**Kick-off: roaming air-purifying home robot**

Our customer rents air purifiers to households and sells them the filters. A fixed purifier cleans only the room it stands in. They want one that maps the home, drives to the bad air, cleans it there and returns to charge. It is a premium product: cost matters less than looks, quietness and few service calls. We plan 20,000 a year.

**Air.** It serves 66 m², with 7.5 m³/h of filtered air for each m². It takes the customer's cartridge: a cylinder 250 mm outside, 170 mm inside and 230 mm tall. A householder changes it without tools. Germs must not multiply in it between changes.

**Size and power.** At most 420 mm across, 900 mm high in any position, and 16 kg, so that one person can carry it upstairs. Rated input is 156 W. It must clean for an hour at full power away from the dock.

**Dock.** This exists already: 29.4 V, 3 A, two sprung pins 18 mm apart under the robot's rear, and a 38 kHz infrared beacon.

**Driving.** At least 0.4 m/s on hard floor and short carpet. It crosses 15 mm door sills, never drives over a stair edge, and stands on a 10° slope without tipping.

**People.** Someone standing or sitting a metre away must be able to read its screen and talk to it. Its structure must survive a 100 N sideways push on the screen's edge and 200 N from a person leaning on the top. IEC 60335-1 applies, so its 12 mm test finger must not reach anything that turns fast or carries mains-level energy.

**Service.** The customer's technicians repair it in the home by swapping modules, so wiring must come apart without soldering.

**Our shop.** We are a plastics moulder and appliance assembler. We have no paint line, and final assembly is done by hand with screwdrivers.

## Design

**1. What the brief asks in numbers**

- Air: 66 × 7.5 = 495 m³/h. I design for 510 m³/h, or 0.142 m³/s.
- Weight: I budget 14 kg, or 137 N.
- Screen push: at worst, on the top edge at full tilt, 100 N acts about 795 mm above the floor.
- Screen angle: with the glass 0.7 m up, a standing eye at 1.6 m and a metre away needs it 48° from face up. A seated eye at 1.2 m needs 63°.

**2. Stack: base, filter, fan, screen**

The battery and drives go lowest, the cartridge stands above them, then the fan, then the screen. Air enters through the rear, passes inward through the cartridge, and leaves upward round the screen.

A fan below the filter would lower the weight. Its clean air would then need a sealed duct past 230 mm of filter, beside the dirty inlet, and any leak there bypasses the filter. The fan stays on top.

The body is 375 mm across. The head reaches about 796 mm at full tilt.

**3. Moving 510 m³/h quietly**

I estimate 290 Pa in all, 200 of it in the filter. At 2,700 rpm a 210 mm wheel has a tip speed of 30 m/s, so 290 Pa is 0.55 of its dynamic head. That suits a backward-curved centrifugal wheel; an axial one manages about 0.3. A 300 mm axial fan would fit and reach the pressure, but at 42 m/s, which is louder.

Ten cambered vanes turn the swirl upward and, with two cable troughs between them, carry the hub, motor and head. The inlet has about 44,000 mm² of slots, so air enters at 0.142 / 0.044 = 3.2 m/s.

**4. A filter that seals, yet slides out**

A foam ring at each end is squeezed 1.3 mm by a narrow bead. Sliding the cartridge in against both beads would tear the foam. It therefore stands on a twist seat: 35° on a lever lowers it 4.1 mm. Both foam rings spring back by 1.3 mm, which leaves about 1.5 mm under the upper bead. The ramps rise at 3.8° and lock by friction.

UV-C LEDs in the seat light the inside of the filter. They stay dark unless cover and filter are both in place. The cover's switch also stops the fan.

**5. Standing up on sprung wheels**

Two drive wheels and one caster leave no support on one side of the axle. I use four casters, two in front and two behind. Six contacts on an uneven floor mean that the drive wheels must be sprung.

Independent springs fail here. The casters stand close together, so a sideways lean is left mostly to the wheels. With the centre of gravity estimated at 0.31 m, the body topples with 137 × 0.31 = 42 N m/rad. Wheel springs of 0.92 N/mm at 125 mm resist with only 29 N m/rad.

Both trailing arms are therefore pinned to one 8 mm steel shaft. The body rises and falls but doesn't roll on its springs. The wheels drop 14 mm and rise 6.5 mm.

Each strut spring gives about 17 N, which is 17 × 118/92 = 22 N at the tyre. With the module's own weight I expect 27 N on each tyre, leaving 83 N on the casters.

**6. Wheel drive**

- Motor: 0.05 N m at 3,000 rpm. Driving a wheel directly would take thirty times that torque.
- Gearing: two stages of 12 to 71 teeth, 35:1, give 0.05 × 35 × 0.86 = 1.5 N m and 0.49 m/s on a 110 mm tyre.
- Grip: 1.5 / 0.055 = 27 N a wheel. At a friction of 0.6 the tyre passes 26 N, because forward pull presses the trailing arm down. Motor and grip match.
- Teeth: 53 N on the last stage, 7.5 mm wide at module 0.8, gives about 29 MPa, and twice that at peak torque.
- Structure: the gear case is the arm, in PA6-GF30, with two 608 bearings on a steel axle.

**7. Sills and stairs**

A bare 34 mm roller meets a 15 mm edge only 2 mm below its axle and would need over eight times its load to climb. The caster forks therefore have noses that slope at 35°. The lowest screw head is 17.6 mm above the floor.

Eight cliff sensors look outward at the floor 189 mm from the centre. Those in front see an edge 82 mm or more before a front roller reaches it.

**8. The tilting head**

The head tilts from 0 to 60°; the whole robot turns to face a person, which saves a pan axis. A hollow nylon neck carries two trunnions in 6801 bearings, and a steel yoke in the head turns on them. The leads pass through one trunnion.

Even with 1.3 kg placed wholly at the glass, the head needs 1.3 × 9.81 × 0.045 × sin 60° = 0.5 N m. A worm gearmotor with an 18:60 last stage gives 1 N m, and holds without a brake. Its clutch slips at 1.5 N m if someone forces the screen.

At its worst place the 100 N push makes 100 × 0.214 = 21 N m at the neck's foot, or about 345 N on each of two screws 31 mm from the other pair. A steel plate under the dish spreads this to four towers.

**9. Supply and wiring**

A 25.2 V, 10 Ah pack lies low in the middle. The main switch cuts every rail, while the dock can still charge the pack.

Base, fan module and front shell are wired apart. They meet at four keyed connectors that a hand reaches with the rear cover off. The main leads climb beside the filter, outside its seals.

**10. Making it at 20,000 a year**

- **Shells, dish, liner, filter seat:** moulded ABS in its final colour, as there is no paint line. The barrel splits into front and rear halves, so each mould opens along one line.
- **Skirt, filter deck, bezel, bowl, front panel, wheel hubs:** moulded PC-ABS.
- **Chassis, arms, forks, neck:** moulded PA6-GF30. Wheel and tilt bearing seats are bored afterwards.
- **Fan housing, vane ring, impeller:** moulded PP-GF30. The impeller's shroud is welded on and the wheel balanced.
- **Bridge, brackets, yoke, lid, neck plate:** stamped galvanised steel, each flat or folded from one thickness of sheet.
- **Four posts:** sawn aluminium extrusion with screw ports in the section.
- **Bought:** motors, lidar, cameras, display, battery, dampers, bearings, sensors and filter.

**11. Assembly and service**

1. At benches, clip the casters into the chassis, pin both wheel modules to their shaft with the pivot brackets on, fit the motion board to the bridge, and then screw the struts' upper ends to the bridge, as their nuts reach over the board's edges.
2. Fit cliff sensors and contacts to the chassis, set in the drives with their bridge, and screw down brackets and bridge.
3. Add skirt and slot liner.
4. Add filter deck with posts, filter seat and fan housing.
5. At a bench, build the head on its neck, join it to the fan module and add the impeller. Fit all this as one.
6. Screw on the front shell from inside, then fit filter, rear cover and battery.

The rear cover pulls off four magnets. The battery leaves through a lid underneath.

**12. Check against the brief**

- **Air for 66 m²:** 510 m³/h is an estimate; to be tested.
- **Quietness:** to be tested.
- **Cartridge and tool-free change:** met; it takes 250 × 170 × 230 mm, freed by a hand lever behind the magnet-held cover.
- **Germs:** missed, as the carbon keeps UV from the pleats that catch them. LEDs must light these from outside, with the inlet slots, the rear cover's finger hole and the gaps round both covers and the deck baffled against UV-C; dose, air flow past the baffles and ageing of the plastics to be tested.
- **Size:** met, 375 mm of 420 and 796 mm of 900.
- **Mass:** not shown. The 14 kg is a budget against 16 kg; all pieces, with the wider base, any ballast and the baffles, have to be added up.
- **156 W:** the fan takes 5.3 × 21 = 111 W, and electronics about 30 W, which leaves 15 W for steady driving. Short wheel peaks go above the rating, so the controller must slow the fan during them; to be tested.
- **One hour:** met on paper, 252 / 156 = 1.6 h.
- **Dock:** 18 mm contact spacing, 29.4 V, 3 A and 38 kHz beacon met. The customer must tell us the pins' height, as the contacts lie 21 mm above the floor.
- **Mapping, seeking bad air, docking:** the sensors are in the model, but the software isn't shown; to be tested.
- **0.4 m/s:** met, 0.4 m/s as limited for stairs; carpet to be tested.
- **15 mm sills:** missed at a crawl, as there is no margin. The front casters need about 52 N at a crawl, which is all that the tyres give. It may stall unless it arrives with some speed. The forks need flatter noses that start just above 15 mm, as longer ones would strike their cups; the angle has to be worked out for the casters' new places, and the climb tested.
- **Stairs:** to be tested. Braking unloads the tyres, so at a friction of 0.6 they give only 1.7 m/s². From full speed it then needs 72 mm, plus 5 mm for each 10 ms of delay, against 82 mm. Two sensor periods of 10 ms use up the margin, so the controller holds speed to 0.4 m/s on every floor, as the robot can't feel a slick one beforehand. It then needs 47 + 8 = 55 mm.
- **10° slope:** missed after reversing. It needs 7.4 N m. Facing uphill is the tightest case, as the braked wheels press down 15 N harder and leave 66 N on the casters. These give 66 × 0.118 = 7.8 N m, but only 66 × 0.098 = 6.5 N m if the robot has just reversed and its rear rollers lie forward, so it may then tip. The rear casters, and the cliff sensors behind them, must move 30 mm back under a wider skirt, for 66 × 0.128 = 8.4 N m. Sideways there is about 9. That rests on an estimated centre of gravity; to be tested.
- **Screen:** its 60° covers a standing reader's 48°; a seated one looks 3° off square. Letter height has to be set for a metre; reading through the smoked glass and speech to be tested.
- **100 N and 200 N:** strength to be tested on a clamped robot. Stability is missed: a free one rolls or tips first, as its base is narrow. It could fall on a child, so wheels, front casters and the cliff sensors ahead of them must move out too, within 420 mm. The places of all these, and a chassis and skirt that hold them, have to be worked out. Even with rollers 0.15 m from the middle, 137 × 0.15 / 0.795 = 26 N at the screen's top edge tips it, so a warning against pushing is printed on the cover glass, and the handbook must repeat it. That doesn't remove the hazard, which stays open: we must ask the customer what push a free robot has to stand, and work out base and ballast for it.
- **Test finger:** met. It can't reach the fan, as the outlet's widest gap is 8.4 mm and, with the filter out, that of the guard under the fan is 7.2 mm. Nothing exceeds 29.4 V, and a diode keeps the pack's voltage off the bare contacts. In the open slot it would touch the lidar's turret, which turns ten times a second, so a fixed infrared-clear cap, 1.5 mm thick, encloses that. The lidar's range through the cap is to be tested, as is the rest of IEC 60335-1.
- **Wiring without solder, no paint:** met, as leads unplug and plastics keep their moulded colour. Module swaps in the home are to be tested, above all the drives, which lie under everything else.
- **Screwdriver assembly:** met. The struts need a hex key and a spanner, the wheels and impeller a spanner, the pivot shaft's pins a punch, and the casters' circlips a clip tool. Drives with bridge and motion board, fan module, and chassis with casters are therefore bench-built beforehand. Final assembly takes screwdrivers, one of them with a socket bit for the four hexagon spacers on the bridge.
- **Cost:** not costed.

The moulded gears' wear life is another weak spot to test early.

The model that follows doesn't yet have the UV-C light on the pleats with its baffles, the flatter fork noses, or the wider base with its skirt and any ballast. All of them hold up its release.

design.py (build123d, millimetres) builds the pieces and their assembly, and ends with product, the parts list, where each made piece names the folder of its shop programs. Its other words: bodies: what moves as one, the first standing still; joins: how the copies of a body hold; joints: a tree, each at 0 in the pose drawn; stops: copies that meet at the end of a range; loops: pins that close a linkage; couples: gears, screws, belts and cables; followers: pushed along until they touch; rolls: how it runs on the floor; springs: their two ends; cables: drawn only; order: each copy with the way it comes from, and how far; show: about six seconds of the product at work; along: threaded on before the wire is fixed; yearly: how many are made in a year; spec: the ratings, loads, sizes and flows of such a product; drives: what moves each axis. Part 1 of 4:

FILE: design.py
"""Roaming air purifier: a barrel on two sprung drive wheels and four casters, with a tilting display head. Its front is -y."""
import math

from build123d import *


# ---------------------------------------------------------------- Skin
BELLY_R, BELLY_Z, SKIN_ARC = 187.5, 290, 1280  # skirt and barrel lie on one arc
SKIRT_Z, SILL_Z, WAIST_Z, RIM_Z, TOP_Z = 22, 119, 150, 632, 640
LIP_R, LIP_Z = 141.3, 638  # above RIM_Z the barrel flares into a lip
WALL, SHELL, SEAM, DRAFT = 2.5, 3, 0.5, 0.6
CORNER_R, SMALL_CORNER_R, RIB_R, SHUT_OFF = 1.5, 1.2, 0.7, 3.5  # inside corners of either wall and at a rib's root; the lean of faces on which a mould shuts
PILLAR_Y, PILLAR_X, WAIST_Y = 28, 157, 95  # the two pillars of the slot, and the bulge of its back wall
PORT_D, PORT_Z, PORT_FLANGE, PORT_BOARD, PORT_SCREWS = 31, 79, -5.5, -10.5, [(10, 0), (-10, 0)]
PORT_FLOOR, PORT_WINDOW = -7.8, 1  # the range sensor, 1.4 high on its board, stands 0.3 behind this window, which is as thin as the mould fills
PORT_ANGLES = (27.5, -27.5, 90, -90, 152.5, -152.5)  # from the front
SWITCH_HOLE = (19.2, 13.5)  # panel cut-out of a 21 x 15 rocker switch
PANEL_Z, PANEL_H, PANEL_ANGLE, PANEL_T = 587.5, 44, 51.5, 1.5
BAR_XS, BAR_Y, BAR_W, BAR_H = (30.5, 38.5, 46.5), 1.2, 4.4, 35
LENS_Y, LENS_RECESS, CAMERA_SEAT, CAMERA_SCREWS = -3.5, (15, 19), -10, [(13.5, -3.5), (-13.5, -3.5)]
GUIDE_SEAT, GUIDE_SCREWS, LIGHT_SEAT = -10.5, [(23.5, 10), (23.5, -10)], -14
VENT_Z, VENT_H, VENT_PITCH, VENT_ROWS, VENT_SPAN, VENT_COLUMNS, VENT_BAR = 168, 3.6, 7, 39, 66, 10, 5

# ---------------------------------------------------------------- Base, inside
FLOOR_Z, FLOOR_R, GATE_FLAT, PAD_Z, PLINTH_Z, FLOOR_BOSS, SKIRT_BOSS = 25, 154.8, 154.3, 27, 28, 33, 37
SKIRT_SCREW_R, SKIRT_SCREW_ANGLES = 148, (23, -23, 52, -52, 122, -122, 170, -170)
POCKET, POCKET_Y, BATTERY = (120, 100), 20, (119, 99, 74.8)
LEAD_CHANNEL, LEAD_X, PACK_SOCKET_Z, XT30 = (40, 20), 8, 32, (10.2, 5.2, 7, 10)  # the pack's socket is in the side of a channel, behind the lid; the plug: across, high, in and out
BRIDGE_Z, BRIDGE_T, PLATE, SHEET, EAR_X, PAD, PAD_T = 99.5, 2.5, 2, 1.5, 65, (90, 70, 6), 4
TOWERS, TOWER_HOLE, LIMITER_D = [(22, -56), (-22, -56), (76, 56), (-76, 56)], 4.5, 6
LID_SCREWS = [(68, -18), (-68, -18), (68, 40), (-68, 40)]
BOARD_Z, BOARD_T, MOTION_BOARD, MOTION_Y = 107.5, 1.6, (116, 108), 18
MOTION_HOLES = [(x, y) for x in (53, -53) for y in (39, -39)]
# The cliff sensors look out under the skirt, at the floor 189 from the centre: 82 or more ahead of a front roller, and 71 or more behind a rear one.
CLIFF_ANGLES, CLIFF_R, CLIFF_LOOK = (0, 33, -33, 61, -61, 135, 180, -135), 142, 60  # from the front; the beam's angle from the vertical
CLIFF_W, CLIFF_EAR, CLIFF_SEAT = 8, 9, 33
CONTACT_X, CONTACT_Y, CONTACT_W, CONTACT_L, CONTACT_T, CONTACT_SCREW = 9, 88, 10, 44, 0.8, 38
BEACON_Y, BEACON, BEACON_EAR = 140, (18, 10), 15  # the dock receiver looks out of the rear slot
LIDAR_Y, LIDAR_D, LIDAR_TOP, LIDAR_SEAT, LIDAR_EAR = -135, 35, 132, 108.5, 24
LIDAR_CAP_D, LIDAR_CAP_T = 40, 1.5  # a fixed cap keeps fingers off the turret
TRUNK_HOLES, RISER_HOLES = [(138, 4), (-138, 4)], [(156, 4), (-156, 4)]
GROMMET_HOLE, GROMMET_BORES = 18, [(0, -2.5, 4), (3, 2.5, 2.6), (-3, 2.5, 2.6)]  # x, y and diameter of each lead

# ---------------------------------------------------------------- Wheel module; z runs outward from the arm's inner face
WHEEL_D, WHEEL_W, WHEEL_X, RIM_R, TREADS = 110, 30, 125, 48, 22
ARM_X, ARM_SLOPE, ARM_L, CASE_H, IDLER_STEP, GEAR_TOP = 84, 2, 92, 19, 10.5, 18.5
PINION_Z, GEAR_Z, SHIFT, FINE, COARSE = 12, 71, 0.3, 0.6, 0.8
IDLER_S = COARSE * (PINION_Z + GEAR_Z) / 2
MOTOR_S = IDLER_S + FINE * (PINION_Z + GEAR_Z) / 2
CASE_CIRCLES = [(0, 33), (MOTOR_S, 23), (ARM_L, 8)]
CASE_EARS, EAR_D, MOTOR_SCREWS = [(-37, 0), (40, 31), (40, -31)], 8, [(MOTOR_S, 15), (MOTOR_S, -15)]
ARM_W, WHEEL_AT = CASE_H + WALL, WHEEL_X - WHEEL_W / 2 - ARM_X
AXLE_D, AXLE_HEAD, AXLE_SEAT, AXLE_STEP, AXLE_THREAD, AXLE_END, THREAD_BLANK = 8, (11.6, 2.5), -4.5, 43, 46.5, 56, 5.35
DRIVE_PINS, DRIVE_PIN_D, WHEEL_SEAT, WHEEL_SEAT_DEEP = (5, 30), 2.5, 21.98, 7  # the seat is bored to 22 N7
IDLER_TOP, GATE_SINK, IDLER_GATE, OUTPUT_GATE = CASE_H - 0.15, 0.7, 2.5, 5.7  # each gear's gate lies in a pocket of its thrust collar, so that the vestige touches nothing
PINION_W, PINION_BORE, STEM_D = 7.5, (3.03, 1.02), 6
PIVOT_D, PIVOT_L, PIVOT_PINS, BUSH_L = 8, 220, (5.5, 13.5), 3  # both arms are pinned to one shaft, so that the body rises and falls on its springs but doesn't roll
BRACKET_T, BRACKET_IN, BRACKET_Y, BRACKET_TOP, BRACKET_NUTS, CLINCH_HOLE, PIVOT_HOLE = 2, 24, (-14, 16), 9, (-7, 9), 5.4, 10
STRUT_S, STRUT_X, STRUT_TOP, SPRING_SEAT = -26, 73.5, 129.5, 12
SPRING = dict(wire=1.2, outer=15, active_coils=14, free_length=81, fitted_length=50)
STOP_X, TAIL_Y, STOP_PAD = 98, 36, 5  # the wheels drop 14 and rise 6.5
CASTERS = [(32.5, -108), (-32.5, -108), (48, 108), (-48, 108)]
ROLLER_D, ROLLER_W, ROLLER_HOLE, TRAIL, CROWN_Z, CUP_R, CUP_Z, STEM_TOP = 34, 14, 3.96, 10, 37.5, 30.2, 47.5, 64
CUP_SHOULDER = 10  # the wheel motors swing down past the front cups' round shoulders

# ---------------------------------------------------------------- Purifier
DECK_Z, DECK_R, POST_Z, POST_TOP = 153, 176.2, 163, 412
POST_W, POST_H, POST_T, POST_PORTS, PORT_HOLE = 24, 14, 3, [(8, 4), (-8, 4)], 2.8
FRONT_POST, REAR_POST, SHELL_SCREW_ZS, CROSS_HOLE = (112, -119), (140, 77), (194, 384), 4.3
FILTER_R, FILTER_IN, FILTER_Z, FILTER_H, FOAM_T, FOAM_R, SQUEEZE = 125, 85, 176, 230, 4, (102, 123), 1.3
BEAD_R, BEAD_W, BEAD_H, RIB_RING, RING_CELLS = 112.5, 2.6, 1.8, (107, 118), 48  # a narrow bead presses each foam ring, with about 50 N; the deck's hollow ring
TWIST, TWIST_LEAD, RAMPS, FOOT_R, FOOT_TURN = 35, 42, 6, 101.5, 49  # the filter seat sinks 4.1 as it turns, and the cartridge then slides out clear of the upper bead
LEVER_R, LEVER_W, LEVER_STOP_R, LEVER_STOP_D = 165, 22, 140, 6
UV_SEAT, UV_D, UV_HOLES, UV_PORT, UV_FOAM, WELL_R = 168.2, 56, [(22, 0), (-22, 0)], 14, (15, 38), 30
FLANGE_Z, FLANGE_R, RING_R, THROAT_R, GUARD_Z, DUCT_R, DUCT_TOP = 415, 177.5, 166.5, 71.5, 432, 137, 495
DUCT_SCREW_R, DUCT_SCREW_ANGLES = 147, (25, -25, 145, -145)
AIR_Y, AIR_EAR, AIR_SEAT, DOOR_SWITCH, SWITCH_SEAT, PLUNGER_TIP = 153, 35, 424, (-60, 150), 423, 8
FILTER_SWITCH_SEAT, SWITCH_HOLES, MAGNET_H = 405, [(4.75, -2), (-4.75, -2)], 6
LINE_SOCKETS, LINE_BODY, CAMERA_HOLE = {"trunk": (152, 4), "fan": (-152, 4), "lights": (150, 26), "camera": (-150, 26)}, (7, 9.8), (-146, 44)  # where the modules' leads meet
FAN_R, PLATE_R, FAN_EYE, BLADES, BLADE_Z, PLATE_Z, FAN_HUB_Z, FAN_SHAFT_D = 105, 97, 77, 7, 446, 500, 488, 8
HUB_Z, HUB_R, VANE_R, VANES, VANE_TOP, GRILLE_Z, GRILLE_RIBS = 515, 71.5, 116.3, 12, 562, 578, 72
VANE_LEANS, DISH_R, DISH_Z, DISH_TOP = (60, 8), 137.4, 630, 638.5  # a vane's angles from the axis at its two edges; the dish's rim lies inside the barrel's lip
MOUNT_R, MOUNT_Z, HUB_SCREW_R, TROUGH, NECK_PLATE_Z, NECK_PLATE = 56, 527, 58, 7, 566, (96, 96, 7)

# ---------------------------------------------------------------- Head; its origin lies on the tilt axis, z toward the glass
TILT_Z, TILT, TILT_RANGE = 679, 35, (0, 60)
FACE_Z, GLASS_R, GLASS_T, HEAD_R, JOINT_Z = 45, 106.5, 1.8, 109.5, 42.5
BOWL_Z, BOWL_R, BOWL_BLEND, BOWL_TURN = -27, 160, 49, 33  # a sphere up to that angle, then a blend to the rim
WINDOW, WINDOW_Y = 22, 81
MIC_Y, MIC_HOLES, MIC_D = -77, [(x, y) for x in (15, -15) for y in (14, -14)], 1.5
LCD, TRAY_Z, SEAT_Z = (165, 100, 3.6), 39.5, 30  # 7-inch wide panel
BOWL_SCREWS = [(39, -42), (-39, -42), (18, 58), (-18, 58)]
YOKE_SCREWS, YOKE_X, YOKE_Y = [(x, y) for x in (20, -20) for y in (-16, 39)], 32, (-24, 47)
CHEEK, CHEEK_SLOT, HOUSING_TURN, HOUSING_EAR, HOUSING_H = [(47, 0), (18, -16), (-10, -16), (-24, -2)], 21.1, 140, 17.5, 8
NECK_Z, NECK_W, NECK_T, NECK_BOSS, NECK_SCREWS = 581, 36, 24, 10, [(x, y) for x in (15.5, -15.5) for y in (18.5, -18.5)]
NECK_SLOT, SECTOR_X, JOURNAL_X, TRUNNION_X, TRUNNION_BORES = (20.5, -61, 14.5), 23.5, 32.5, 40, {1: 6, -1: 8.5}
SECTOR_Z, TILT_PINION_Z, PINION_TURN, SECTOR_SPAN = 60, 18, 25, (13, 97)
GEARBOX_SCREWS, GEARBOX_T = [(42, 5), (42, 21)], 16
TILT_SEAT, TILT_SEAT_DEEP = 20.98, 4  # bored to 21 N7
COMPUTER_X, COMPUTER_HOLES = -70, [(x, y) for x in (19, -19) for y in (34, -34)]
HEAD_BOARD, HEAD_BOARD_Y, HEAD_BOARD_HOLES = (76, 38), -73, [(x, y) for x in (33.5, -33.5) for y in (14.5, -14.5)]
SPEAKER_AT, SPEAKER_EAR, SPEAKER_DEEP, SPEAKER_FOAM, EYE_EAR, EYE_SEAT = (70, -22), 22, 7, (28, 36), 16, 34
SINK = dict(long=48, base=2, fin=1.4, pitch=5, fins=9, h=16, post=4.4)  # about 5 K/W under its fan
COOLER, COOLER_SCREWS, COOLER_PILOT = (25, 25, 6), [(10, 10), (-10, -10)], (1.8, 9)

# Where the plugs stand on the boards
MOTION_PLUGS = {"battery": (-42, 47), "switch": (-6, 47), "dock": (25, 47), "beacon": (40, 48), "rear cliff": (9, 48), "uv": (0, 27), "lidar": (0, -48), "trunk": (52, -13), "lights": (43, -17),
                "filter": (51.5, -1), "fan": (-51, -12), "air": (-41, -19), "door": (-39.5, -6),
                **{(name, s): (s * x, y) for s in (1, -1) for name, x, y in (("motor", 34, -48), ("range", 13, -48), ("cliff", 52, -29))}}
HEAD_PLUGS = {"trunk": (-24.5, -13), "link": (-16.5, -13), "computer": (-3, -13), "motor": (13, -13), "speaker": (23, -13), "encoder": (33, 0)}
RANGE_PLUGS, LIGHT_PLUGS = [(-7, -10), (7, -10)], [(43, 7), (43, -7)]

PILOT = {2.2: 1.75, 2.9: 2.3, 3.5: 2.8}  # holes for thread-forming screws
FLIP = Rot(180, 0, 0)
SIDES = (1, -1)


def sin(angle):
    return math.sin(math.radians(angle))


def cos(angle):
    return math.cos(math.radians(angle))


def polar(r, angle):
    return r * cos(angle), r * sin(angle)


def around(r, angles):
    """Spots on a circle, by their angles from the front."""
    return [(r * sin(a), -r * cos(a)) for a in angles]


def shifted(spots, x=0, y=0):
    return [(u + x, v + y) for u, v in spots]


def skin(z, inset=0):
    """The body's radius at height z, inset under its surface."""
    return BELLY_R - SKIN_ARC + math.sqrt((SKIN_ARC - inset) ** 2 - (z - BELLY_Z) ** 2)


def skin_arc(z0, z1, inset=0):
    return [(skin(z, inset), z) for z in (z0, (z0 + z1) / 2, z1)]


def skin_plane(angle, z):
    """The plane that touches the skin there: z points out, y up."""
    rise = (z - BELLY_Z) / SKIN_ARC
    return Plane((*around(skin(z), [angle])[0], z), (cos(angle), sin(angle), 0), (*around(math.sqrt(1 - rise**2), [angle])[0], rise))


AXLE_Z, UV_LAND = WHEEL_D / 2, UV_SEAT - FOAM_T + SQUEEZE
PIVOT_Y, PIVOT_Z = -ARM_L * cos(ARM_SLOPE), AXLE_Z + ARM_L * sin(ARM_SLOPE)
PIVOT_X = ARM_X + ARM_W / 2
STRUT_Y, STRUT_Z = -STRUT_S * cos(ARM_SLOPE), AXLE_Z + STRUT_S * sin(ARM_SLOPE)
STRUT_L = STRUT_TOP - STRUT_Z
DROOP = math.degrees(math.asin((PIVOT_Z - FLOOR_Z - STOP_PAD - EAR_D / 2) / (ARM_L - CASE_EARS[0][0]))) - ARM_SLOPE
BUMP = ARM_SLOPE - math.degrees(math.asin((PIVOT_Z - BRIDGE_Z + STOP_PAD + CASE_CIRCLES[0][1]) / ARM_L))
PINION_AT = polar(COARSE * (SECTOR_Z + TILT_PINION_Z) / 2, PINION_TURN)
HOUSING_SCREWS = [polar(HOUSING_EAR, HOUSING_TURN + k) for k in (0, 180)]
SKIRT_SCREWS, DUCT_SCREWS = around(SKIRT_SCREW_R, SKIRT_SCREW_ANGLES), around(DUCT_SCREW_R, DUCT_SCREW_ANGLES)
MOUNTS, HUB_SCREWS = around(MOUNT_R, range(0, 360, 90)), around(HUB_SCREW_R, range(45, 360, 90))
PANEL = skin_plane(0, PANEL_Z)
PORTS = [skin_plane(a, PORT_Z) for a in PORT_ANGLES]
RANGE_SEATS = [port.location * Rot(0, 0, 180 * (a < 0)) for port, a in zip(PORTS, PORT_ANGLES)]  # on both sides the chain's input plug faces the front
MAIN_SWITCH = skin_plane(180, PORT_Z)
POSTS = [Pos(s * FRONT_POST[0], FRONT_POST[1]) for s in SIDES] + [Pos(s * REAR_POST[0], REAR_POST[1]) * Rot(0, 0, 180) for s in SIDES]
POST_SCREWS = [tuple((at * Pos(*p)).position)[:2] for at in POSTS for p in POST_PORTS]
CLIFFS = [Rot(0, 0, a) * Pos(0, -CLIFF_R) for a in CLIFF_ANGLES]
CLIFF_SCREWS = [tuple((at * Pos(CLIFF_EAR, 0)).position)[:2] for at in CLIFFS]
BRACKET_SCREWS = [(s * PIVOT_X, PIVOT_Y + y) for s in SIDES for y in BRACKET_NUTS]
CONTACT_SCREWS = [(s * CONTACT_X, CONTACT_Y + CONTACT_SCREW) for s in SIDES]
FILTER_SWITCH = (0, -FILTER_R - PLUNGER_TIP)
SWITCH_SCREWS, FILTER_SWITCH_SCREWS = shifted(SWITCH_HOLES, *DOOR_SWITCH), shifted(SWITCH_HOLES, *FILTER_SWITCH)
LIDAR_SCREWS, BEACON_SCREWS = [(s * LIDAR_EAR, LIDAR_Y) for s in SIDES], [(s * BEACON_EAR, BEACON_Y) for s in SIDES]
PACK_REAR = POCKET_Y + BATTERY[1] / 2
PACK_SOCKET = Plane((-LEAD_CHANNEL[0] / 2, PACK_REAR - LEAD_CHANNEL[1] / 2, PACK_SOCKET_Z), (0, 1, 0), (1, 0, 0)).location
BEAD_Z = FILTER_Z - FOAM_T + SQUEEZE
SEAT_UNDER = BEAD_Z - BEAD_H - WALL


# ---------------------------------------------------------------- Sketches and features that the pieces share
def outline(*items):
    """A face through corners (x, y) or (x, y, radius); a list of three points is an arc, a longer one a spline."""
    runs = [[Vector(*p[:2]) for p in (item if isinstance(item, list) else [item])] for item in items]
    edges = []
    for run, following in zip(runs, runs[1:] + runs[:1]):
        if len(run) > 1:
            edges.append(Edge.make_three_point_arc(*run) if len(run) == 3 else Edge.make_spline(run))
        if (run[-1] - following[0]).length > 1e-6:
            edges.append(Edge.make_line(run[-1], following[0]))
    face = Face(Wire(edges))
    for x, y, radius in (item for item in items if isinstance(item, tuple) and len(item) == 3):
        face = face.fillet_2d(radius, [min(face.vertices(), key=lambda v: math.hypot(v.X - x, v.Y - y))])
    return face if face.normal_at().Z > 0 else Face(Wire([e.reversed() for e in face.outer_wire().order_edges()][::-1]))


def oblong(w, h, r=0, at=(0, 0)):
    return outline(*[(at[0] + u * w / 2, at[1] + v * h / 2, *([r] if r else [])) for u, v in ((-1, -1), (1, -1), (1, 1), (-1, 1))])


def disc(d):
    return Face(Wire.make_circle(d / 2))


def hexagon(across):
    return outline(*[polar(across / 2 / cos(30), 60 * k) for k in range(6)])


def flatted(d, flat, both=False):
    """A circle with a flat at y = flat, or one on each side."""
    x = math.sqrt(d * d / 4 - flat * flat)
    return outline([(x, -flat), (d / 2, 0), (x, flat)], [(-x, flat), (-d / 2, 0), (-x, -flat)]) if both else outline([(-x, flat), (0, -d / 2), (x, flat)])


def pear(circles, grow=0):
    """The outline round circles (x, radius) that lie in a row."""
    leans = [math.degrees(math.acos((r0 - r1) / (x1 - x0))) for (x0, r0), (x1, r1) in zip(circles, circles[1:])]
    on = lambda k, *angles: shifted([polar(circles[k][1] + grow, a) for a in angles], circles[k][0])
    flanks = lambda s: [on(k + 1, s * a, s * (a + b) / 2, s * b) for k, (a, b) in enumerate(zip(leans, leans[1:]))]
    return outline(on(0, -leans[0], 180, leans[0]), *flanks(1), on(-1, leans[-1], 0, -leans[-1]), *[run[::-1] for run in flanks(-1)[::-1]])


def teeth(module, count, shift=0, turn=0, which=None):
    """The flanks of 20-degree involute teeth, with 0.1 of backlash a pair; the first tooth points along turn."""
    pitch_r = module * count / 2
    base, root, tip = pitch_r * cos(20), pitch_r + module * (shift - 1.25), pitch_r + module * (shift + 1)
    involute = lambda r: math.sqrt(max(r * r / base**2 - 1, 0)) - math.acos(min(base / r, 1))
    half = lambda r: math.degrees((module * (math.pi / 2 + 2 * shift * math.tan(math.radians(20))) - 0.05) / (2 * pitch_r) + involute(pitch_r) - involute(r))
    low = max(base, root) if base > root + 0.1 else root
    items = []
    for k in which or range(count):
        flank = lambda s: [polar(r, turn + 360 * k / count + s * half(r)) for r in (low, (low + tip) / 2, tip)]
        foot = lambda s: [polar(root, turn + 360 * k / count + s * half(low))] if low > root else []
        items += [*foot(-1), flank(-1), flank(1)[::-1], *foot(1)]
    return items


def turned(*items, at=Location()):
    """The solid that an outline of (radius, z) sweeps about z."""
    return at * Solid.revolve(Plane.XZ * outline(*items), 360, Axis.Z)


def prism(face, root, tip, draft=0):
    """The face at height root, drawn out to tip; with draft it narrows on the way."""
    face = Pos(0, 0, root) * face
    if not draft:
        return Solid.extrude(face, (0, 0, tip - root))
    if tip > root:
        return Solid.extrude_taper(face, (0, 0, tip - root), draft)
    return prism(Pos(0, 0, -root) * face, root, 2 * root - tip, draft).mirror(Plane.XY.offset(root))


def peg(d, root, tip, draft=0):
    """A pin of diameter d at its tip, which grows toward its root by the draft."""
    grow = abs(tip - root) * math.tan(math.radians(draft))
    return turned((0, root), (d / 2 + grow, root), (d / 2, tip), (0, tip))


def wall(a, b, thick, root, tip):
    """A drafted rib from a to b, thick at its tip."""
    grow, turn = 2 * abs(tip - root) * math.tan(math.radians(DRAFT)), math.degrees(math.atan2(b[1] - a[1], b[0] - a[0]))
    return Pos((a[0] + b[0]) / 2, (a[1] + b[1]) / 2) * Rot(0, 0, turn) * prism(oblong(math.dist(a, b) + grow, thick + grow), root, tip, DRAFT)


def ring_wall(r, thick, root, tip):
    """A drafted round rib, thick at its tip."""
    half = thick / 2 + abs(tip - root) * math.tan(math.radians(DRAFT))
    return turned((r - half, root), (r + half, root), (r + thick / 2, tip), (r - thick / 2, tip))


def curved_wall(points, thick, root, tip):
    """A drafted blade with round ends along the arc through three points, thick at its tip."""
    arc = Edge.make_three_point_arc(*points)
    def section(half, z):
        beside = lambda t, angle: tuple(arc @ t + (arc % t).rotate(Axis.Z, angle) * half)[:2]
        flank = lambda angle, *stations: [beside(t, angle) for t in stations]
        nose = lambda t, *angles: [beside(t, angle) for angle in angles]
        return (Pos(0, 0, z) * outline(flank(-90, 0, 0.5, 1), nose(1, -90, 0, 90), flank(90, 1, 0.5, 0), nose(0, 90, 180, 270))).outer_wire()
    return Solid.make_loft([section(thick / 2 + abs(tip - root) * math.tan(math.radians(DRAFT)), root), section(thick / 2, tip)], True)


def at_each(spots, solid, on=Location()):
    return [on * Pos(*spot) * solid for spot in spots]


def in_circle(count, solid, start=0):
    return [Rot(0, 0, start + 360 * k / count) * solid for k in range(count)]


def cut(solids):
    add(solids, mode=Mode.SUBTRACT)


def round_corners(part, radius, where=lambda spot: True):
    """Fillets the sharp inside corners that the part has so far, or those of them whose middle lies where that says."""
    sides, corners = {}, []
    for face in part.faces():
        for edge in face.edges():
            other = sides.setdefault(edge, face)
            if other is not face and where(spot := edge @ 0.5) and face.normal_at(spot).cross(edge % 0.5).dot(other.normal_at(spot)) > 0.5:
                corners.append(edge)
    fillet(corners, radius)


def radius_of(spot):
    return math.hypot(spot.X, spot.Y)


def level(*heights):
    return lambda spot: any(abs(spot.Z - z) < 0.01 for z in heights)


def bosses(spots, d, root, tip, on=Location()):
    add(at_each(spots, peg(d, root, tip, DRAFT), on))


def holes(spots, d, mouth, floor, draft=0, on=Location()):
    cut(at_each(spots, peg(d, mouth, floor, draft), on))


def bores(spots, d, mouth, floor, on=Location(), lead=0.5, draft=0):
    """Seats with a lead-in at the mouth; d holds at half their depth."""
    way, r, lean = math.copysign(1, mouth - floor), d / 2, abs(mouth - floor) / 2 * math.tan(math.radians(draft))
    wide = r + lean + lead
    cut(at_each(spots, turned((0, mouth + way / 10), (wide, mouth + way / 10), (wide, mouth), (r + lean, mouth - lead * way), (r - lean, floor), (0, floor)), on))


def screw_bosses(spots, screw, root, tip, floor=None, mouth=None, on=Location()):
    """Bosses for thread-forming screws: cored from the tip to floor, or right through from a mouth behind the root."""
    bosses(spots, round(2.2 * screw, 1), root, tip, on)
    bores(spots, PILOT[screw], *((tip, floor) if mouth is None else (mouth, tip)), on, 0.3, DRAFT)


def body_of(z0, z1, inset=0):
    """The skin as a solid; its seam lies at the rear."""
    return turned((0, z0), skin_arc(z0, z1, inset), (0, z1), at=Rot(0, 0, 90))


ALONG_X = Plane.YZ.location  # sketch (y, z), drawn out along +x
ALONG_FRONT = Plane.XZ.location  # sketch (x, z), drawn out along -y


# ---------------------------------------------------------------- Base
def caster_cup(grow=0):
    return turned((0, SKIRT_Z), (CUP_R + 0.4 + grow, SKIRT_Z), (CUP_R + grow, CUP_Z + grow, CUP_SHOULDER + grow), (0, CUP_Z + grow))


def tower_core(root, tip):
    """The core of a tower that is hollow from root up to its screw boss or seat."""
    return peg(7.5, root, tip, DRAFT)


def make_chassis():
    """The floor of the base, with battery pocket, caster cups, wheel openings and towers"""
    with BuildPart() as part:
        add(peg(2 * FLOOR_R, SKIRT_Z, FLOOR_Z))
        add(prism(oblong(POCKET[0] + 6.4, POCKET[1] + 6.4, 7, (0, POCKET_Y)), FLOOR_Z, BRIDGE_Z, DRAFT))
        add(at_each(CASTERS, Rot(0, 0, -90) * caster_cup(2.8)))
        add(at_each(TOWERS, Rot(0, 0, -45) * peg(12, FLOOR_Z, BRIDGE_Z - 10, DRAFT)))
        for s in SIDES:
            add([wall((s * x0, y0), (s * x1, y1), 1.8, FLOOR_Z, 39) for x0, y0, x1, y1 in (
                (22, -32, 22, -51), (22, -61, 22, -78), (35, -32, 35, -76), (81, 57, 134, 66), (40, 72, 40, 78), (27, -56, 35, -56), (79, 61, 98, 88), (62, 56, 71, 56), (60, -91, 78, -91))])
            add([wall((s * x, -32), (s * x, -91), 1.8, FLOOR_Z, 29.5) for x in (66, 76)])  # low, under the motor
        round_corners(part, RIB_R, lambda spot: not level(29.5, 39)(spot) and spot.Z < 39)
        bosses(CASTERS, 11.5, CUP_Z, STEM_TOP)
        round_corners(part, CORNER_R, level(CUP_Z + 2.8))
        bosses(TOWERS, 9.5, BRIDGE_Z - 11, BRIDGE_Z)
        bosses(SKIRT_SCREWS, 11.5, FLOOR_Z, PAD_Z)
        plinths = [(s * PIVOT_X, PIVOT_Y + sum(BRACKET_Y) / 2) for s in SIDES]
        add(at_each(plinths, prism(oblong(20, 32, 4), FLOOR_Z, PLINTH_Z, 1)))
        cut(prism(oblong(POCKET[0] + 1.6, POCKET[1] + 1.6, 4.6, (0, POCKET_Y)), BRIDGE_Z + 0.1, SKIRT_Z - 0.1, DRAFT))
        cut(prism(oblong(16, 12, 0, (LEAD_X, POCKET_Y + POCKET[1] / 2)), BRIDGE_Z + 1, BRIDGE_Z - 22, 2))  # the battery lead's notch
        cut(at_each(CASTERS, caster_cup()))
        bores(CASTERS, STEM_D + 0.2, CUP_Z, STEM_TOP)
        cut(at_each(TOWERS, tower_core(SKIRT_Z, BRIDGE_Z - 12.5)))
        bores(TOWERS, 5, BRIDGE_Z, BRIDGE_Z - 13, lead=0.3)
        holes(SKIRT_SCREWS, 6.8, SKIRT_Z, PAD_Z - 2.4, 1)
        holes(SKIRT_SCREWS, 3.3, SKIRT_Z, PAD_Z)
        cut(at_each(plinths, prism(oblong(14, 26, 2), SKIRT_Z, PLINTH_Z - 2.8, 1)))
        holes(BRACKET_SCREWS, 4.5, SKIRT_Z, PLINTH_Z)
        cut([prism(outline(*[(s * x, y, 3) for x, y in ((82, -56), (142, -56), (142, 53), (108, 53), (108, 29), (82, 29))]), SKIRT_Z, FLOOR_Z) for s in SIDES])
        cut([at * prism(oblong(CLIFF_W + 0.4, 20, 0, (0, -9)), SKIRT_Z, FLOOR_Z) for at in CLIFFS])
        cut(prism(oblong(30, 4, 0, (0, GATE_FLAT + 2)), SKIRT_Z, FLOOR_Z))  # the gate is trimmed on this flat
        screw_bosses(CLIFF_SCREWS, 2.2, FLOOR_Z, CLIFF_SEAT, FLOOR_Z - 1)
        screw_bosses(LID_SCREWS + CONTACT_SCREWS, 2.9, FLOOR_Z, FLOOR_BOSS, mouth=SKIRT_Z)
        cut([prism(oblong(7.5, 2, 0, (s * CONTACT_X, CONTACT_Y)), SKIRT_Z, FLOOR_Z) for s in SIDES])
    return part.part


LID, LID_HOLE = (POCKET[0] + 30, POCKET[1] + 10, 8), 3.4


def make_battery_lid():
    """The steel bottom cover, which carries the pack"""
    with BuildPart() as part:
        with BuildSketch():
            RectangleRounded(*LID)
            with Locations(*shifted(LID_SCREWS, 0, -POCKET_Y)):
                Circle(LID_HOLE / 2, mode=Mode.SUBTRACT)
        extrude(amount=PLATE)
    return part.part


def slot_window(side, grow=0):
    """The front or rear opening between the pillars."""
    y, z = PILLAR_Y - grow, SILL_Z - 4 * grow
    return ALONG_X * prism(outline((side * y, z, 4), (side * 200, z), (side * 200, WAIST_Z + 10), (side * (y - 0.7), WAIST_Z + 10)), -200, 200)


def switch_window():
    return ALONG_FRONT * prism(oblong(*SWITCH_HOLE, 0, (0, PORT_Z + 0.25)), 7 - skin(PORT_Z), -220)


def plain_skirt():
    """The skirt as moulded, before its ports are cut."""
    with BuildPart() as part:
        add(turned((FLOOR_R + 1.3, SKIRT_Z), skin_arc(SKIRT_Z, WAIST_Z), skin_arc(WAIST_Z, PAD_Z + 4, SHELL), (FLOOR_R + 1.2, PAD_Z), at=Rot(0, 0, 10)))
        inside = body_of(PAD_Z, WAIST_Z, 1)
        side = ALONG_FRONT * prism(outline((PILLAR_X, WAIST_Z), (PILLAR_X - 1, 60), (PILLAR_X - 6, PAD_Z), (BELLY_R, PAD_Z), (BELLY_R, WAIST_Z)), -40, 40)
        returns = [wall((PILLAR_X - 10, y), (BELLY_R, y), 1.5, PAD_Z, WAIST_Z) & side for y in (PILLAR_Y - 1.7, 1.7 - PILLAR_Y)]
        ties = [wall(*[around(r, [a])[0] for r in (SKIRT_SCREW_R + 2, 170)], 1.8, PAD_Z, SKIRT_BOSS - 1) for a in SKIRT_SCREW_ANGLES]
        add([rib & inside for rib in ties + [copy for rib in returns for copy in in_circle(2, rib)]])
        round_corners(part, RIB_R, lambda spot: spot.Z > SKIRT_BOSS)
        cut([slot_window(s) for s in SIDES])
        screw_bosses(SKIRT_SCREWS, 2.9, PAD_Z, SKIRT_BOSS, mouth=PAD_Z)
        cut(switch_window())
    return part.part


def make_skirt():
    with BuildPart() as part:
        add(plain_skirt())
        cut([port.location * peg(PORT_D, 2, -6) for port in PORTS])
    return part.part


def make_sensor_port():
    """A funnel of infrared-clear black plastic with the range sensor behind its floor."""
    r = PORT_D / 2 - 0.1
    with BuildPart() as part:
        add(turned((0, -0.6), (r - 0.05, -0.6), (r, -4), (r + 2, -4), (r + 2, PORT_FLANGE), (r - 1.6, PORT_FLANGE), (r - 1.7, -2.5, 0.4), (6, -7.3),
                   (4.2, PORT_FLOOR - PORT_WINDOW), (0, PORT_FLOOR - PORT_WINDOW)))
        screw_bosses(PORT_SCREWS, 2.2, -1, PORT_BOARD, -4.9)
        cut(turned((0, PORT_FLOOR), (3.2, PORT_FLOOR), (5.5, -6), (r - 1.5, -0.6), (0, -0.6)))
    return part.part


def waist(grow=0):
    """The plan of the wall behind the slot: a lens between the pillars."""
    x, y, bulge = PILLAR_X - 1.2 + grow, PILLAR_Y - 0.3 + grow, WAIST_Y + grow
    return outline([(x, y), (0, bulge), (-x, y)], [(-x, -y), (0, -bulge), (x, -y)])


def make_slot_liner():
    """The slot's floor and back walls; it roofs the wheels and the motion board."""
    with BuildPart() as part:
        add(peg(2 * skin(SILL_Z - SHELL, SHELL + 0.3), SILL_Z - SHELL, SILL_Z))
        add(prism(waist(), SILL_Z, WAIST_Z, 1))
        fillet([e for e in part.edges().filter_by_position(Axis.Z, SILL_Z - 0.1, SILL_Z + 0.1) if abs(abs(e.position_at(0.5).Y) - WAIST_Y) < 1], 3)
        cut(prism(waist(-SHELL), SILL_Z - SHELL, WAIST_Z - SHELL, 1))
        fillet([e for e in part.edges().filter_by_position(Axis.Z, SILL_Z - SHELL - 0.1, SILL_Z - SHELL + 0.1) if abs(abs(e.position_at(0.5).Y) - WAIST_Y + SHELL) < 1], 5)
        round_corners(part, CORNER_R, level(WAIST_Z - SHELL))
        cut([prism(oblong(40, 2 * PILLAR_Y + 0.6, 0, (s * (PILLAR_X + 19), 0)), SILL_Z - SHELL, SILL_Z + 4) for s in SIDES])
        holes(TOWERS, LIMITER_D + 0.2, WAIST_Z, SILL_Z)
        holes(TRUNK_HOLES, GROMMET_HOLE + 4, WAIST_Z, SILL_Z)
        holes([(0, 0)], UV_PORT, WAIST_Z, SILL_Z)
        holes([(0, LIDAR_Y)], LIDAR_CAP_D + 0.2, SILL_Z, SILL_Z - SHELL)
        cut(prism(oblong(BEACON[0] + 0.6, BEACON[1] + 0.6, 1, (0, BEACON_Y)), SILL_Z - SHELL, SILL_Z))
        screw_bosses(LIDAR_SCREWS + BEACON_SCREWS, 2.9, SILL_Z - SHELL, LIDAR_SEAT, SILL_Z - 1.8)
    return part.part


def make_lidar_cap():
    """Infrared-clear black plastic; its flange is glued to the slot's floor, and the turret turns inside."""
    r, top = LIDAR_CAP_D / 2, LIDAR_TOP + 3
    inner = r - LIDAR_CAP_T
    with BuildPart() as part:
        add(turned((0, top - LIDAR_CAP_T), (inner - 0.2, top - LIDAR_CAP_T, 0.7), (inner, SILL_Z - 2.5), (r - 0.05, SILL_Z - 2.5), (r, SILL_Z), (r + 2.5, SILL_Z),
                   (r + 2.5, SILL_Z + LIDAR_CAP_T), (r, SILL_Z + LIDAR_CAP_T), (r - 0.2, top, 2), (0, top)))
    return part.part


BEND_R = 1.5
BRIDGE_HALF = [(30, -64, 5), (34, -31, 5), (66, -31, 5), (106, -22, 5), (106, 10, 4), (57, 10, 1.5), (57, 41, 1.5), (84, 41, 4), (84, 73, 5)]
BRIDGE_OUTLINE = BRIDGE_HALF + [(-x, y, r) for x, y, r in BRIDGE_HALF[::-1]]
EAR_W, EAR_OVER, EAR_R, STANDOFF_HOLE, EYE_HOLE = 22, 7, 5, 4.2, 4.2


def bent_flange(x, length, y0, y1, thick, radius):
    """A sheet's bend that rises from z = 0 with its outer face at x, and its flange up to length."""
    s, outer = math.copysign(1, x), radius + thick
    arc = lambda r: [(x - s * outer + s * r * sin(a), outer - r * cos(a)) for a in (0, 45, 90)]
    return ALONG_FRONT * prism(outline(arc(outer), (x, length), (x - s * thick, length), arc(radius)[::-1]), -y1, -y0)


def make_bridge():
    """The steel cross member: roof of the battery, seat of the motion board, top mount of both struts"""
    eye = STRUT_TOP - BRIDGE_Z
    with BuildPart() as part:
        extrude(outline(*BRIDGE_OUTLINE), BRIDGE_T)
        add(prism(oblong(2 * (EAR_X - 2 * BRIDGE_T), EAR_W, 0, (0, STRUT_Y)), 0, BRIDGE_T))
        add([bent_flange(s * EAR_X, eye + EAR_OVER, STRUT_Y - EAR_W / 2, STRUT_Y + EAR_W / 2, BRIDGE_T, BRIDGE_T) for s in SIDES])
        fillet(part.edges().filter_by(Axis.X).group_by(Axis.Z)[-1], EAR_R)
        holes(TOWERS, TOWER_HOLE, 0, BRIDGE_T)
        holes(shifted(MOTION_HOLES, 0, MOTION_Y), STANDOFF_HOLE, 0, BRIDGE_T)
        holes([(STRUT_Y, eye)], EYE_HOLE, -EAR_X, EAR_X, on=ALONG_X)
    return part.part


def make_battery_pad():
    with BuildPart() as part:
        with BuildSketch():
            RectangleRounded(*PAD)
        extrude(amount=PAD_T)
    return part.part


CONTACT_TAB, CONTACT_DETENT, CONTACT_NECK, CONTACT_HOLE = (6.3, 13), (1.7, 4), 4.5, 3.2  # a 6.3 x 0.8 tab to IEC 61210, with its detent hole 4 from the tip


def make_contact():
    """A charging pad under the floor, with its tab inside"""
    root, w, tab = 2.5 * CONTACT_T, CONTACT_W / 2, CONTACT_TAB[0] / 2
    with BuildPart() as part:
        extrude(outline((-root, tab), (-CONTACT_NECK, tab), (-CONTACT_NECK, w, 1), (-CONTACT_L, w, 2), (-CONTACT_L, -w, 2), (-CONTACT_NECK, -w, 1), (-CONTACT_NECK, -tab), (-root, -tab)), CONTACT_T)
        add(bent_flange(CONTACT_T / 2, CONTACT_TAB[1], -tab, tab, CONTACT_T, 2 * CONTACT_T))
        holes([(-CONTACT_SCREW, 0)], CONTACT_HOLE, 0, CONTACT_T)
        holes([(0, CONTACT_TAB[1] - CONTACT_DETENT[1])], CONTACT_DETENT[0], -CONTACT_T, CONTACT_T, on=ALONG_X)
    return part.part


# ---------------------------------------------------------------- Wheel module
CHEEK_H = PIVOT_Z - PLINTH_Z
BRACKET_FOOT = 2 * BRACKET_T + 4  # the cheeks rise square this far, then taper
BRACKET_WAIST = (BRACKET_TOP, 18, 10)  # the rear edge is hollowed, and the wheel motor swings down into it
BRACKET_CHEEK = [(BRACKET_Y[1], BRACKET_FOOT), BRACKET_WAIST, (BRACKET_TOP, CHEEK_H + BRACKET_TOP, 7), (-BRACKET_TOP, CHEEK_H + BRACKET_TOP, 7), (BRACKET_Y[0], BRACKET_FOOT)]


def make_pivot_bracket():
    x = BRACKET_IN / 2 + BRACKET_T
    with BuildPart() as part:
        add(prism(oblong(BRACKET_IN - 2 * BRACKET_T, BRACKET_Y[1] - BRACKET_Y[0], 0, (0, sum(BRACKET_Y) / 2)), 0, BRACKET_T))
        for s in SIDES:
            add(bent_flange(s * x, BRACKET_FOOT, *BRACKET_Y, BRACKET_T, BRACKET_T))
            add(ALONG_X * prism(outline(*BRACKET_CHEEK), s * x, s * (x - BRACKET_T)))
        holes([(0, CHEEK_H)], PIVOT_HOLE, -x, x, on=ALONG_X)
        holes([(0, y) for y in BRACKET_NUTS], CLINCH_HOLE, 0, BRACKET_T)
    return part.part


def bearing_boss(face, way):
    """The housing of a 608 bearing (8 x 22 x 7) that goes in at face; its lip touches the outer ring only."""
    bosses([(0, 0)], 27, face, face + way * 9)
    bores([(0, 0)], WHEEL_SEAT, face, face + way * WHEEL_SEAT_DEEP)
    holes([(0, 0)], 18, face, face + way * 9)


def plain_gear_case():
    """The gear case as moulded, before its pivot bore is reamed and its pin holes are drilled."""
    with BuildPart() as part:
        add(prism(pear(CASE_CIRCLES), CASE_H, 0, 1))
        bosses(CASE_EARS, EAR_D - 0.2, CASE_H, CASE_H - 10)
        add([wall((x, y), (x * 0.86, y * 0.8), 4, CASE_H, CASE_H - 10) for x, y in CASE_EARS])
        cut(prism(pear(CASE_CIRCLES, -WALL), CASE_H, WALL, 1))
        round_corners(part, SMALL_CORNER_R, level(WALL))
        bosses([(ARM_L, 0)], 14.6, 1, CASE_H)
        for mouth in (0, CASE_H):
            bores([(ARM_L, 0)], PIVOT_D - 0.5, mouth, CASE_H / 2, lead=0.7, draft=DRAFT)
        bearing_boss(WALL, -1)
        round_corners(part, SMALL_CORNER_R, level(0))
        bosses([(IDLER_S, 0)], 7, 0, -2.5)
        bosses([(IDLER_S, 0)], 6, WALL, 3)
        bores([(IDLER_S, 0)], 2.97, 3, -1.2, lead=0.3)
        bosses([(STRUT_S, 0)], 9.5, 0, -2)
        bosses([(STRUT_S, 0)], 9.5, WALL, 7)
        bores([(STRUT_S, 0)], 5, -2, 7, lead=0.3)
        bores([(MOTOR_S, 0)], 16.1, 0, WALL)
        holes(MOTOR_SCREWS, 3.3, 0, WALL)
        bores(CASE_EARS, 2.4, CASE_H, CASE_H - 10, lead=0.3, draft=DRAFT)
    return part.part


def make_gear_case():
    """The trailing arm, which is also the gearbox; one piece serves both sides."""
    with BuildPart() as part:
        add(plain_gear_case())
        holes([(ARM_L, 0)], PIVOT_D, 0, CASE_H)
        holes([(0, z) for z in PIVOT_PINS], DRIVE_PIN_D, ARM_L + 9, ARM_L - 9, on=ALONG_X)
    return part.part


def make_gear_cover():
    with BuildPart() as part:
        add(prism(pear(CASE_CIRCLES), 0, WALL))
        add(at_each(CASE_EARS, peg(EAR_D, 0, WALL)))
        add([Rot(0, 0, math.degrees(math.atan2(y, x))) * prism(oblong(8, 6, 0, (math.hypot(x, y) - 4, 0)), 0, WALL) for x, y in CASE_EARS])
        spigot = prism(pear(CASE_CIRCLES, -WALL - 0.15), 0, -1.5) - prism(pear(CASE_CIRCLES, -WALL - 1.55), 0, -1.5)
        add(spigot & prism(oblong(54, 80, 0, (49, 0)), 0, -1.5))
        bearing_boss(0, 1)
        bosses([(IDLER_S, 0)], 7, WALL, 5.2)
        round_corners(part, SMALL_CORNER_R, level(WALL))
        bores([(IDLER_S, 0)], 3.05, 0, 4)
        bores([(ARM_L, 0)], PIVOT_D + 0.2, WALL, 0)
        holes(CASE_EARS, 3.3, 0, WALL)
    return part.part


def make_idler():
    """The compound gear between motor and axle."""
    face = 4
    with BuildPart() as part:
        extrude(Pos(0, 0, face) * outline(*teeth(FINE, GEAR_Z, -SHIFT)), IDLER_STEP - face)
        cut(turned((3.8, face), (18.2, face), (18, IDLER_STEP - WALL), (4, IDLER_STEP - WALL)))
        extrude(Pos(0, 0, IDLER_STEP) * outline(*teeth(COARSE, PINION_Z, SHIFT, 180 / PINION_Z)), GEAR_TOP - IDLER_STEP)
        add([peg(6, face, 3.15), peg(6, GEAR_TOP, IDLER_TOP)])
        bores([(0, 0)], 3.15, 3.15, CASE_H, lead=0.3)
        cut(prism(oblong(3, 2, 0.8, (IDLER_GATE - 0.5, 0)), IDLER_TOP, IDLER_TOP - GATE_SINK))
    return part.part


def drive_hub(face, length):
    """A hub on the axle: it bears on a bearing's inner ring, and its slot takes the drive pin."""
    add(turned((0, face), (6, face), (6, face + 0.6), (7.4, face + 0.6), (7.6, face + length), (0, face + length)))


def make_output_gear():
    face, recess = IDLER_STEP + 0.5, 2.3
    with BuildPart() as part:
        extrude(Pos(0, 0, face) * outline(*teeth(COARSE, GEAR_Z, -SHIFT)), GEAR_TOP - face)
        cut([turned((0, face), (24.6, face), (24.4, face + recess), (0, face + recess)), turned((7.4, GEAR_TOP), (24.6, GEAR_TOP), (24.4, GEAR_TOP - recess), (7.6, GEAR_TOP - recess))])
        drive_hub(WALL, face)
        add(peg(12, GEAR_TOP, CASE_H))
        for mouth in (WALL, CASE_H):
            bores([(0, 0)], AXLE_D + 0.05, mouth, face)
        cut(prism(oblong(2.7, 20), WALL, DRIVE_PINS[0] + 1.5, DRAFT))
        cut(prism(oblong(3, 6, 0, (0, OUTPUT_GATE)), CASE_H, CASE_H - GATE_SINK))
    return part.part


def make_motor_pinion():
    with BuildPart() as part:
        extrude(outline(*teeth(FINE, PINION_Z, SHIFT)), PINION_W)
        cut(prism(flatted(*PINION_BORE), 0, PINION_W))
    return part.part


AXLE_PROFILE = [(0, AXLE_SEAT - AXLE_HEAD[1]), (AXLE_HEAD[0] / 2 - 0.4, AXLE_SEAT - AXLE_HEAD[1]), (AXLE_HEAD[0] / 2, AXLE_SEAT - AXLE_HEAD[1] + 0.4), (AXLE_HEAD[0] / 2, AXLE_SEAT),
                (AXLE_D / 2, AXLE_SEAT), (AXLE_D / 2, AXLE_STEP), (THREAD_BLANK / 2, AXLE_STEP + 2.4), (THREAD_BLANK / 2, AXLE_THREAD), (3, AXLE_THREAD), (3, AXLE_END - 0.7), (2.3, AXLE_END), (0, AXLE_END)]


def make_axle():
    with BuildPart() as part:
        revolve(Plane.XZ * outline(*AXLE_PROFILE), Axis.Z)
        holes([(0, z) for z in DRIVE_PINS], DRIVE_PIN_D, -5, 5, on=ALONG_FRONT)
    return part.part


def rim_line(grow=0):
    return [(RIM_R - 0.3 + grow, 0), (RIM_R + grow, WHEEL_W / 2), (RIM_R - 0.3 + grow, WHEEL_W)]

def make_wheel_hub():
    mid, r = WHEEL_W / 2, RIM_R - WALL
    with BuildPart() as part:
        add(turned(*rim_line(), (r + 0.3, WHEEL_W), (r, mid + 1.4), (7.6, mid + 1.4), (7.4, 20), (0, 20), (0, mid - 1.4), (r, mid - 1.4), (r + 0.3, 0)))
        drive_hub(0, mid - 1.4)
        add(ring_wall(15.6, 1.6, mid - 1.4, -1.5))  # overlaps the bearing boss and keeps hair out
        add([ring_wall(13, 1.6, mid + 1.4, WHEEL_W - 1), ring_wall(39, 1.6, mid + 1.4, WHEEL_W - 1)])
        add(in_circle(6, wall((13, 0), (r + 1, 0), 1.8, mid + 1.4, WHEEL_W - 2)))
        round_corners(part, SMALL_CORNER_R, lambda spot: mid - 2 < spot.Z < WHEEL_W - 3)
        bores([(0, 0)], AXLE_D + 0.05, 0, mid, lead=0.3)
        holes([(0, 0)], AXLE_D + 0.05, 20, mid, 1)
        cut(prism(oblong(2.7, 20), 0, DRIVE_PINS[1] - WHEEL_AT + 1.5, DRAFT))
    return part.part


def make_tyre():
    """Staggered tread blocks on either side of a running rib."""
    r, mid = WHEEL_D / 2, WHEEL_W / 2
    with BuildPart() as part:
        add(turned(*rim_line(), (r - 2, WHEEL_W), (r - 0.3, WHEEL_W - 2), (r, mid), (r - 0.3, 2), (r - 2, 0)))
        groove = outline((r - 2.6, -1.6), (r + 1, -2.8), (r + 1, 2.8), (r - 2.6, 1.6))
        cut(in_circle(TREADS, prism(groove, -1, mid - 2, 1)) + in_circle(TREADS, prism(groove, WHEEL_W + 1, mid + 2, 1), 180 / TREADS))
    return part.part


def clevis_profile(d, head, grip, groove, slot):
    """A headed pin that stands on z = 0, with a circlip's groove at grip."""
    return [(0, -2), (head / 2 - 0.4, -2), (head / 2, -1.6), (head / 2, 0), (d / 2, 0), (d / 2, grip), (groove / 2, grip), (groove / 2, grip + slot), (d / 2, grip + slot),
            (d / 2, grip + 2.4), (d / 2 - 0.6, grip + 3), (0, grip + 3)]


CASTER_STEM = clevis_profile(STEM_D, 10, STEM_TOP - CROWN_Z + 0.3, 5, 0.75)  # groove for DIN 6799 5
SHAFT_HOLES = sorted(PIVOT_L / 2 + s * (ARM_X + z) for s in SIDES for z in PIVOT_PINS)


def make_pivot_shaft():
    """Pivot and anti-roll bar in one; its four holes lie in one plane."""
    with BuildPart() as part:
        with BuildSketch():
            Circle(PIVOT_D / 2)
        extrude(amount=PIVOT_L)
        chamfer(part.edges().filter_by(GeomType.CIRCLE), 0.5)
        holes([(0, z) for z in SHAFT_HOLES], DRIVE_PIN_D, -PIVOT_D, PIVOT_D, on=ALONG_X)
    return part.part


def make_strut_spring():
    """Drawn as the room that its coils take"""
    with BuildPart() as part:
        with BuildSketch():
            Circle(SPRING["outer"] / 2)
            Circle(SPRING["outer"] / 2 - SPRING["wire"], mode=Mode.SUBTRACT)
        extrude(amount=SPRING["fitted_length"])
    return part.part


# ---------------------------------------------------------------- Casters
def make_caster_stem():
    with BuildPart() as part:
        revolve(Plane.XZ * outline(*CASTER_STEM), Axis.Z)
    return part.part


def make_caster_fork():
    """Its cheeks slope up to the front from the roller's rim, and lift the roller onto a sill."""
    top, axle = CROWN_Z + WALL, ROLLER_D / 2
    with BuildPart() as part:
        add(prism(oblong(ROLLER_W + 7.2, 50, 3), top, 4, 0.7))
        add(ALONG_X * prism(outline((-26, top), (-26, SKIRT_Z), (TRAIL, -3, ROLLER_D / 2), (26, 24), (26, top)), -12, 12), mode=Mode.INTERSECT)
        cut(prism(oblong(ROLLER_W + 1.6, 54, 1, (0, 5)), 0, CROWN_Z, 0.7))
        bosses([(0, 0)], 11, top, CUP_Z - 1.6)
        bores([(0, 0)], STEM_D - 0.06, CROWN_Z, CUP_Z, lead=0.3)
        holes([(TRAIL, axle)], ROLLER_HOLE, -12, 12, on=ALONG_X)
    return part.part


def make_roller():
    r, h = ROLLER_D / 2, ROLLER_W / 2
    half = [(2.1, h), (4.4, h), (4.6, 1.3), (r - 3, 1.3), (r - 2.8, h - 0.5), (r - 1.6, h - 0.5)]
    with BuildPart() as part:
        revolve(Plane.XZ * outline(*half[:-1], [half[-1], (r, 0), (r - 1.6, 0.5 - h)], *[(u, -v) for u, v in half[-2::-1]]), Axis.Z)
    return part.part


# ---------------------------------------------------------------- Purifier
def post_plinth(grow, root, tip):
    return [at * prism(oblong(POST_W + 5 + 2 * grow, POST_H + 5 + 2 * grow, 3.5 + grow, (0, POST_H / 2)), root, tip, 1) for at in POSTS]


def lidar_bulge(inset=0):
    """The shallow bulge of the slot's ceiling over the lidar."""
    low = WAIST_Z - 5 + inset
    return turned((0, low), (24 - inset / 2, low), (33 - inset / 2, WAIST_Z + inset), (0, WAIST_Z + inset), at=Pos(0, LIDAR_Y - 6))


def ramp_top(angle):
    return DECK_Z + 0.3 + TWIST_LEAD * angle / 360


def ramp():
    """All that lies under one helical ramp of the filter seat; it rises anticlockwise from one rib of the deck to the next."""
    section = lambda a: Rot(0, 0, a) * (Plane.XZ * outline(*[(FOOT_R + u, z) for u, z in ((-5, WAIST_Z), (5, WAIST_Z), (5, ramp_top(a)), (-5, ramp_top(a)))]))
    return Solid.make_loft([section(a).outer_wire() for a in range(0, 360 // RAMPS + 1, 10)])


def ramp_track():
    """The ring from which the ramps are cut; its inner foot blends into the deck."""
    r, z = FOOT_R - 1.4, DECK_Z - 0.05
    return turned((r - 1, DECK_Z - 1), (FOOT_R + 2, DECK_Z - 1), (FOOT_R + 2, POST_Z), (r + 0.1, POST_Z), (r, z, RIB_R), (r - 1, z))


def ring_hollow(root, tip):
    return ring_wall(sum(RIB_RING) / 2, RIB_RING[1] - RIB_RING[0] + 3.4, root, tip)


def ring_cell():
    """The room between two cross ribs of the deck's hollow ring."""
    ribs = [Rot(0, 0, 180 + s * 180 / RING_CELLS) * wall((RIB_RING[0] - 4, 0), (RIB_RING[1] + 4, 0), 1.8, POST_Z, WAIST_Z) for s in SIDES]
    cell = min((ring_hollow(WAIST_Z, POST_Z - 2.7) - ribs).solids(), key=lambda room: room.volume)
    return cell.fillet(SMALL_CORNER_R, cell.edges().filter_by_position(Axis.Z, WAIST_Z + 1, POST_Z))


LEVER_STOP = TWIST / 2 + math.degrees(math.asin((LEVER_W + LEVER_STOP_D + 0.2) / 2 / LEVER_STOP_R))  # from the rear
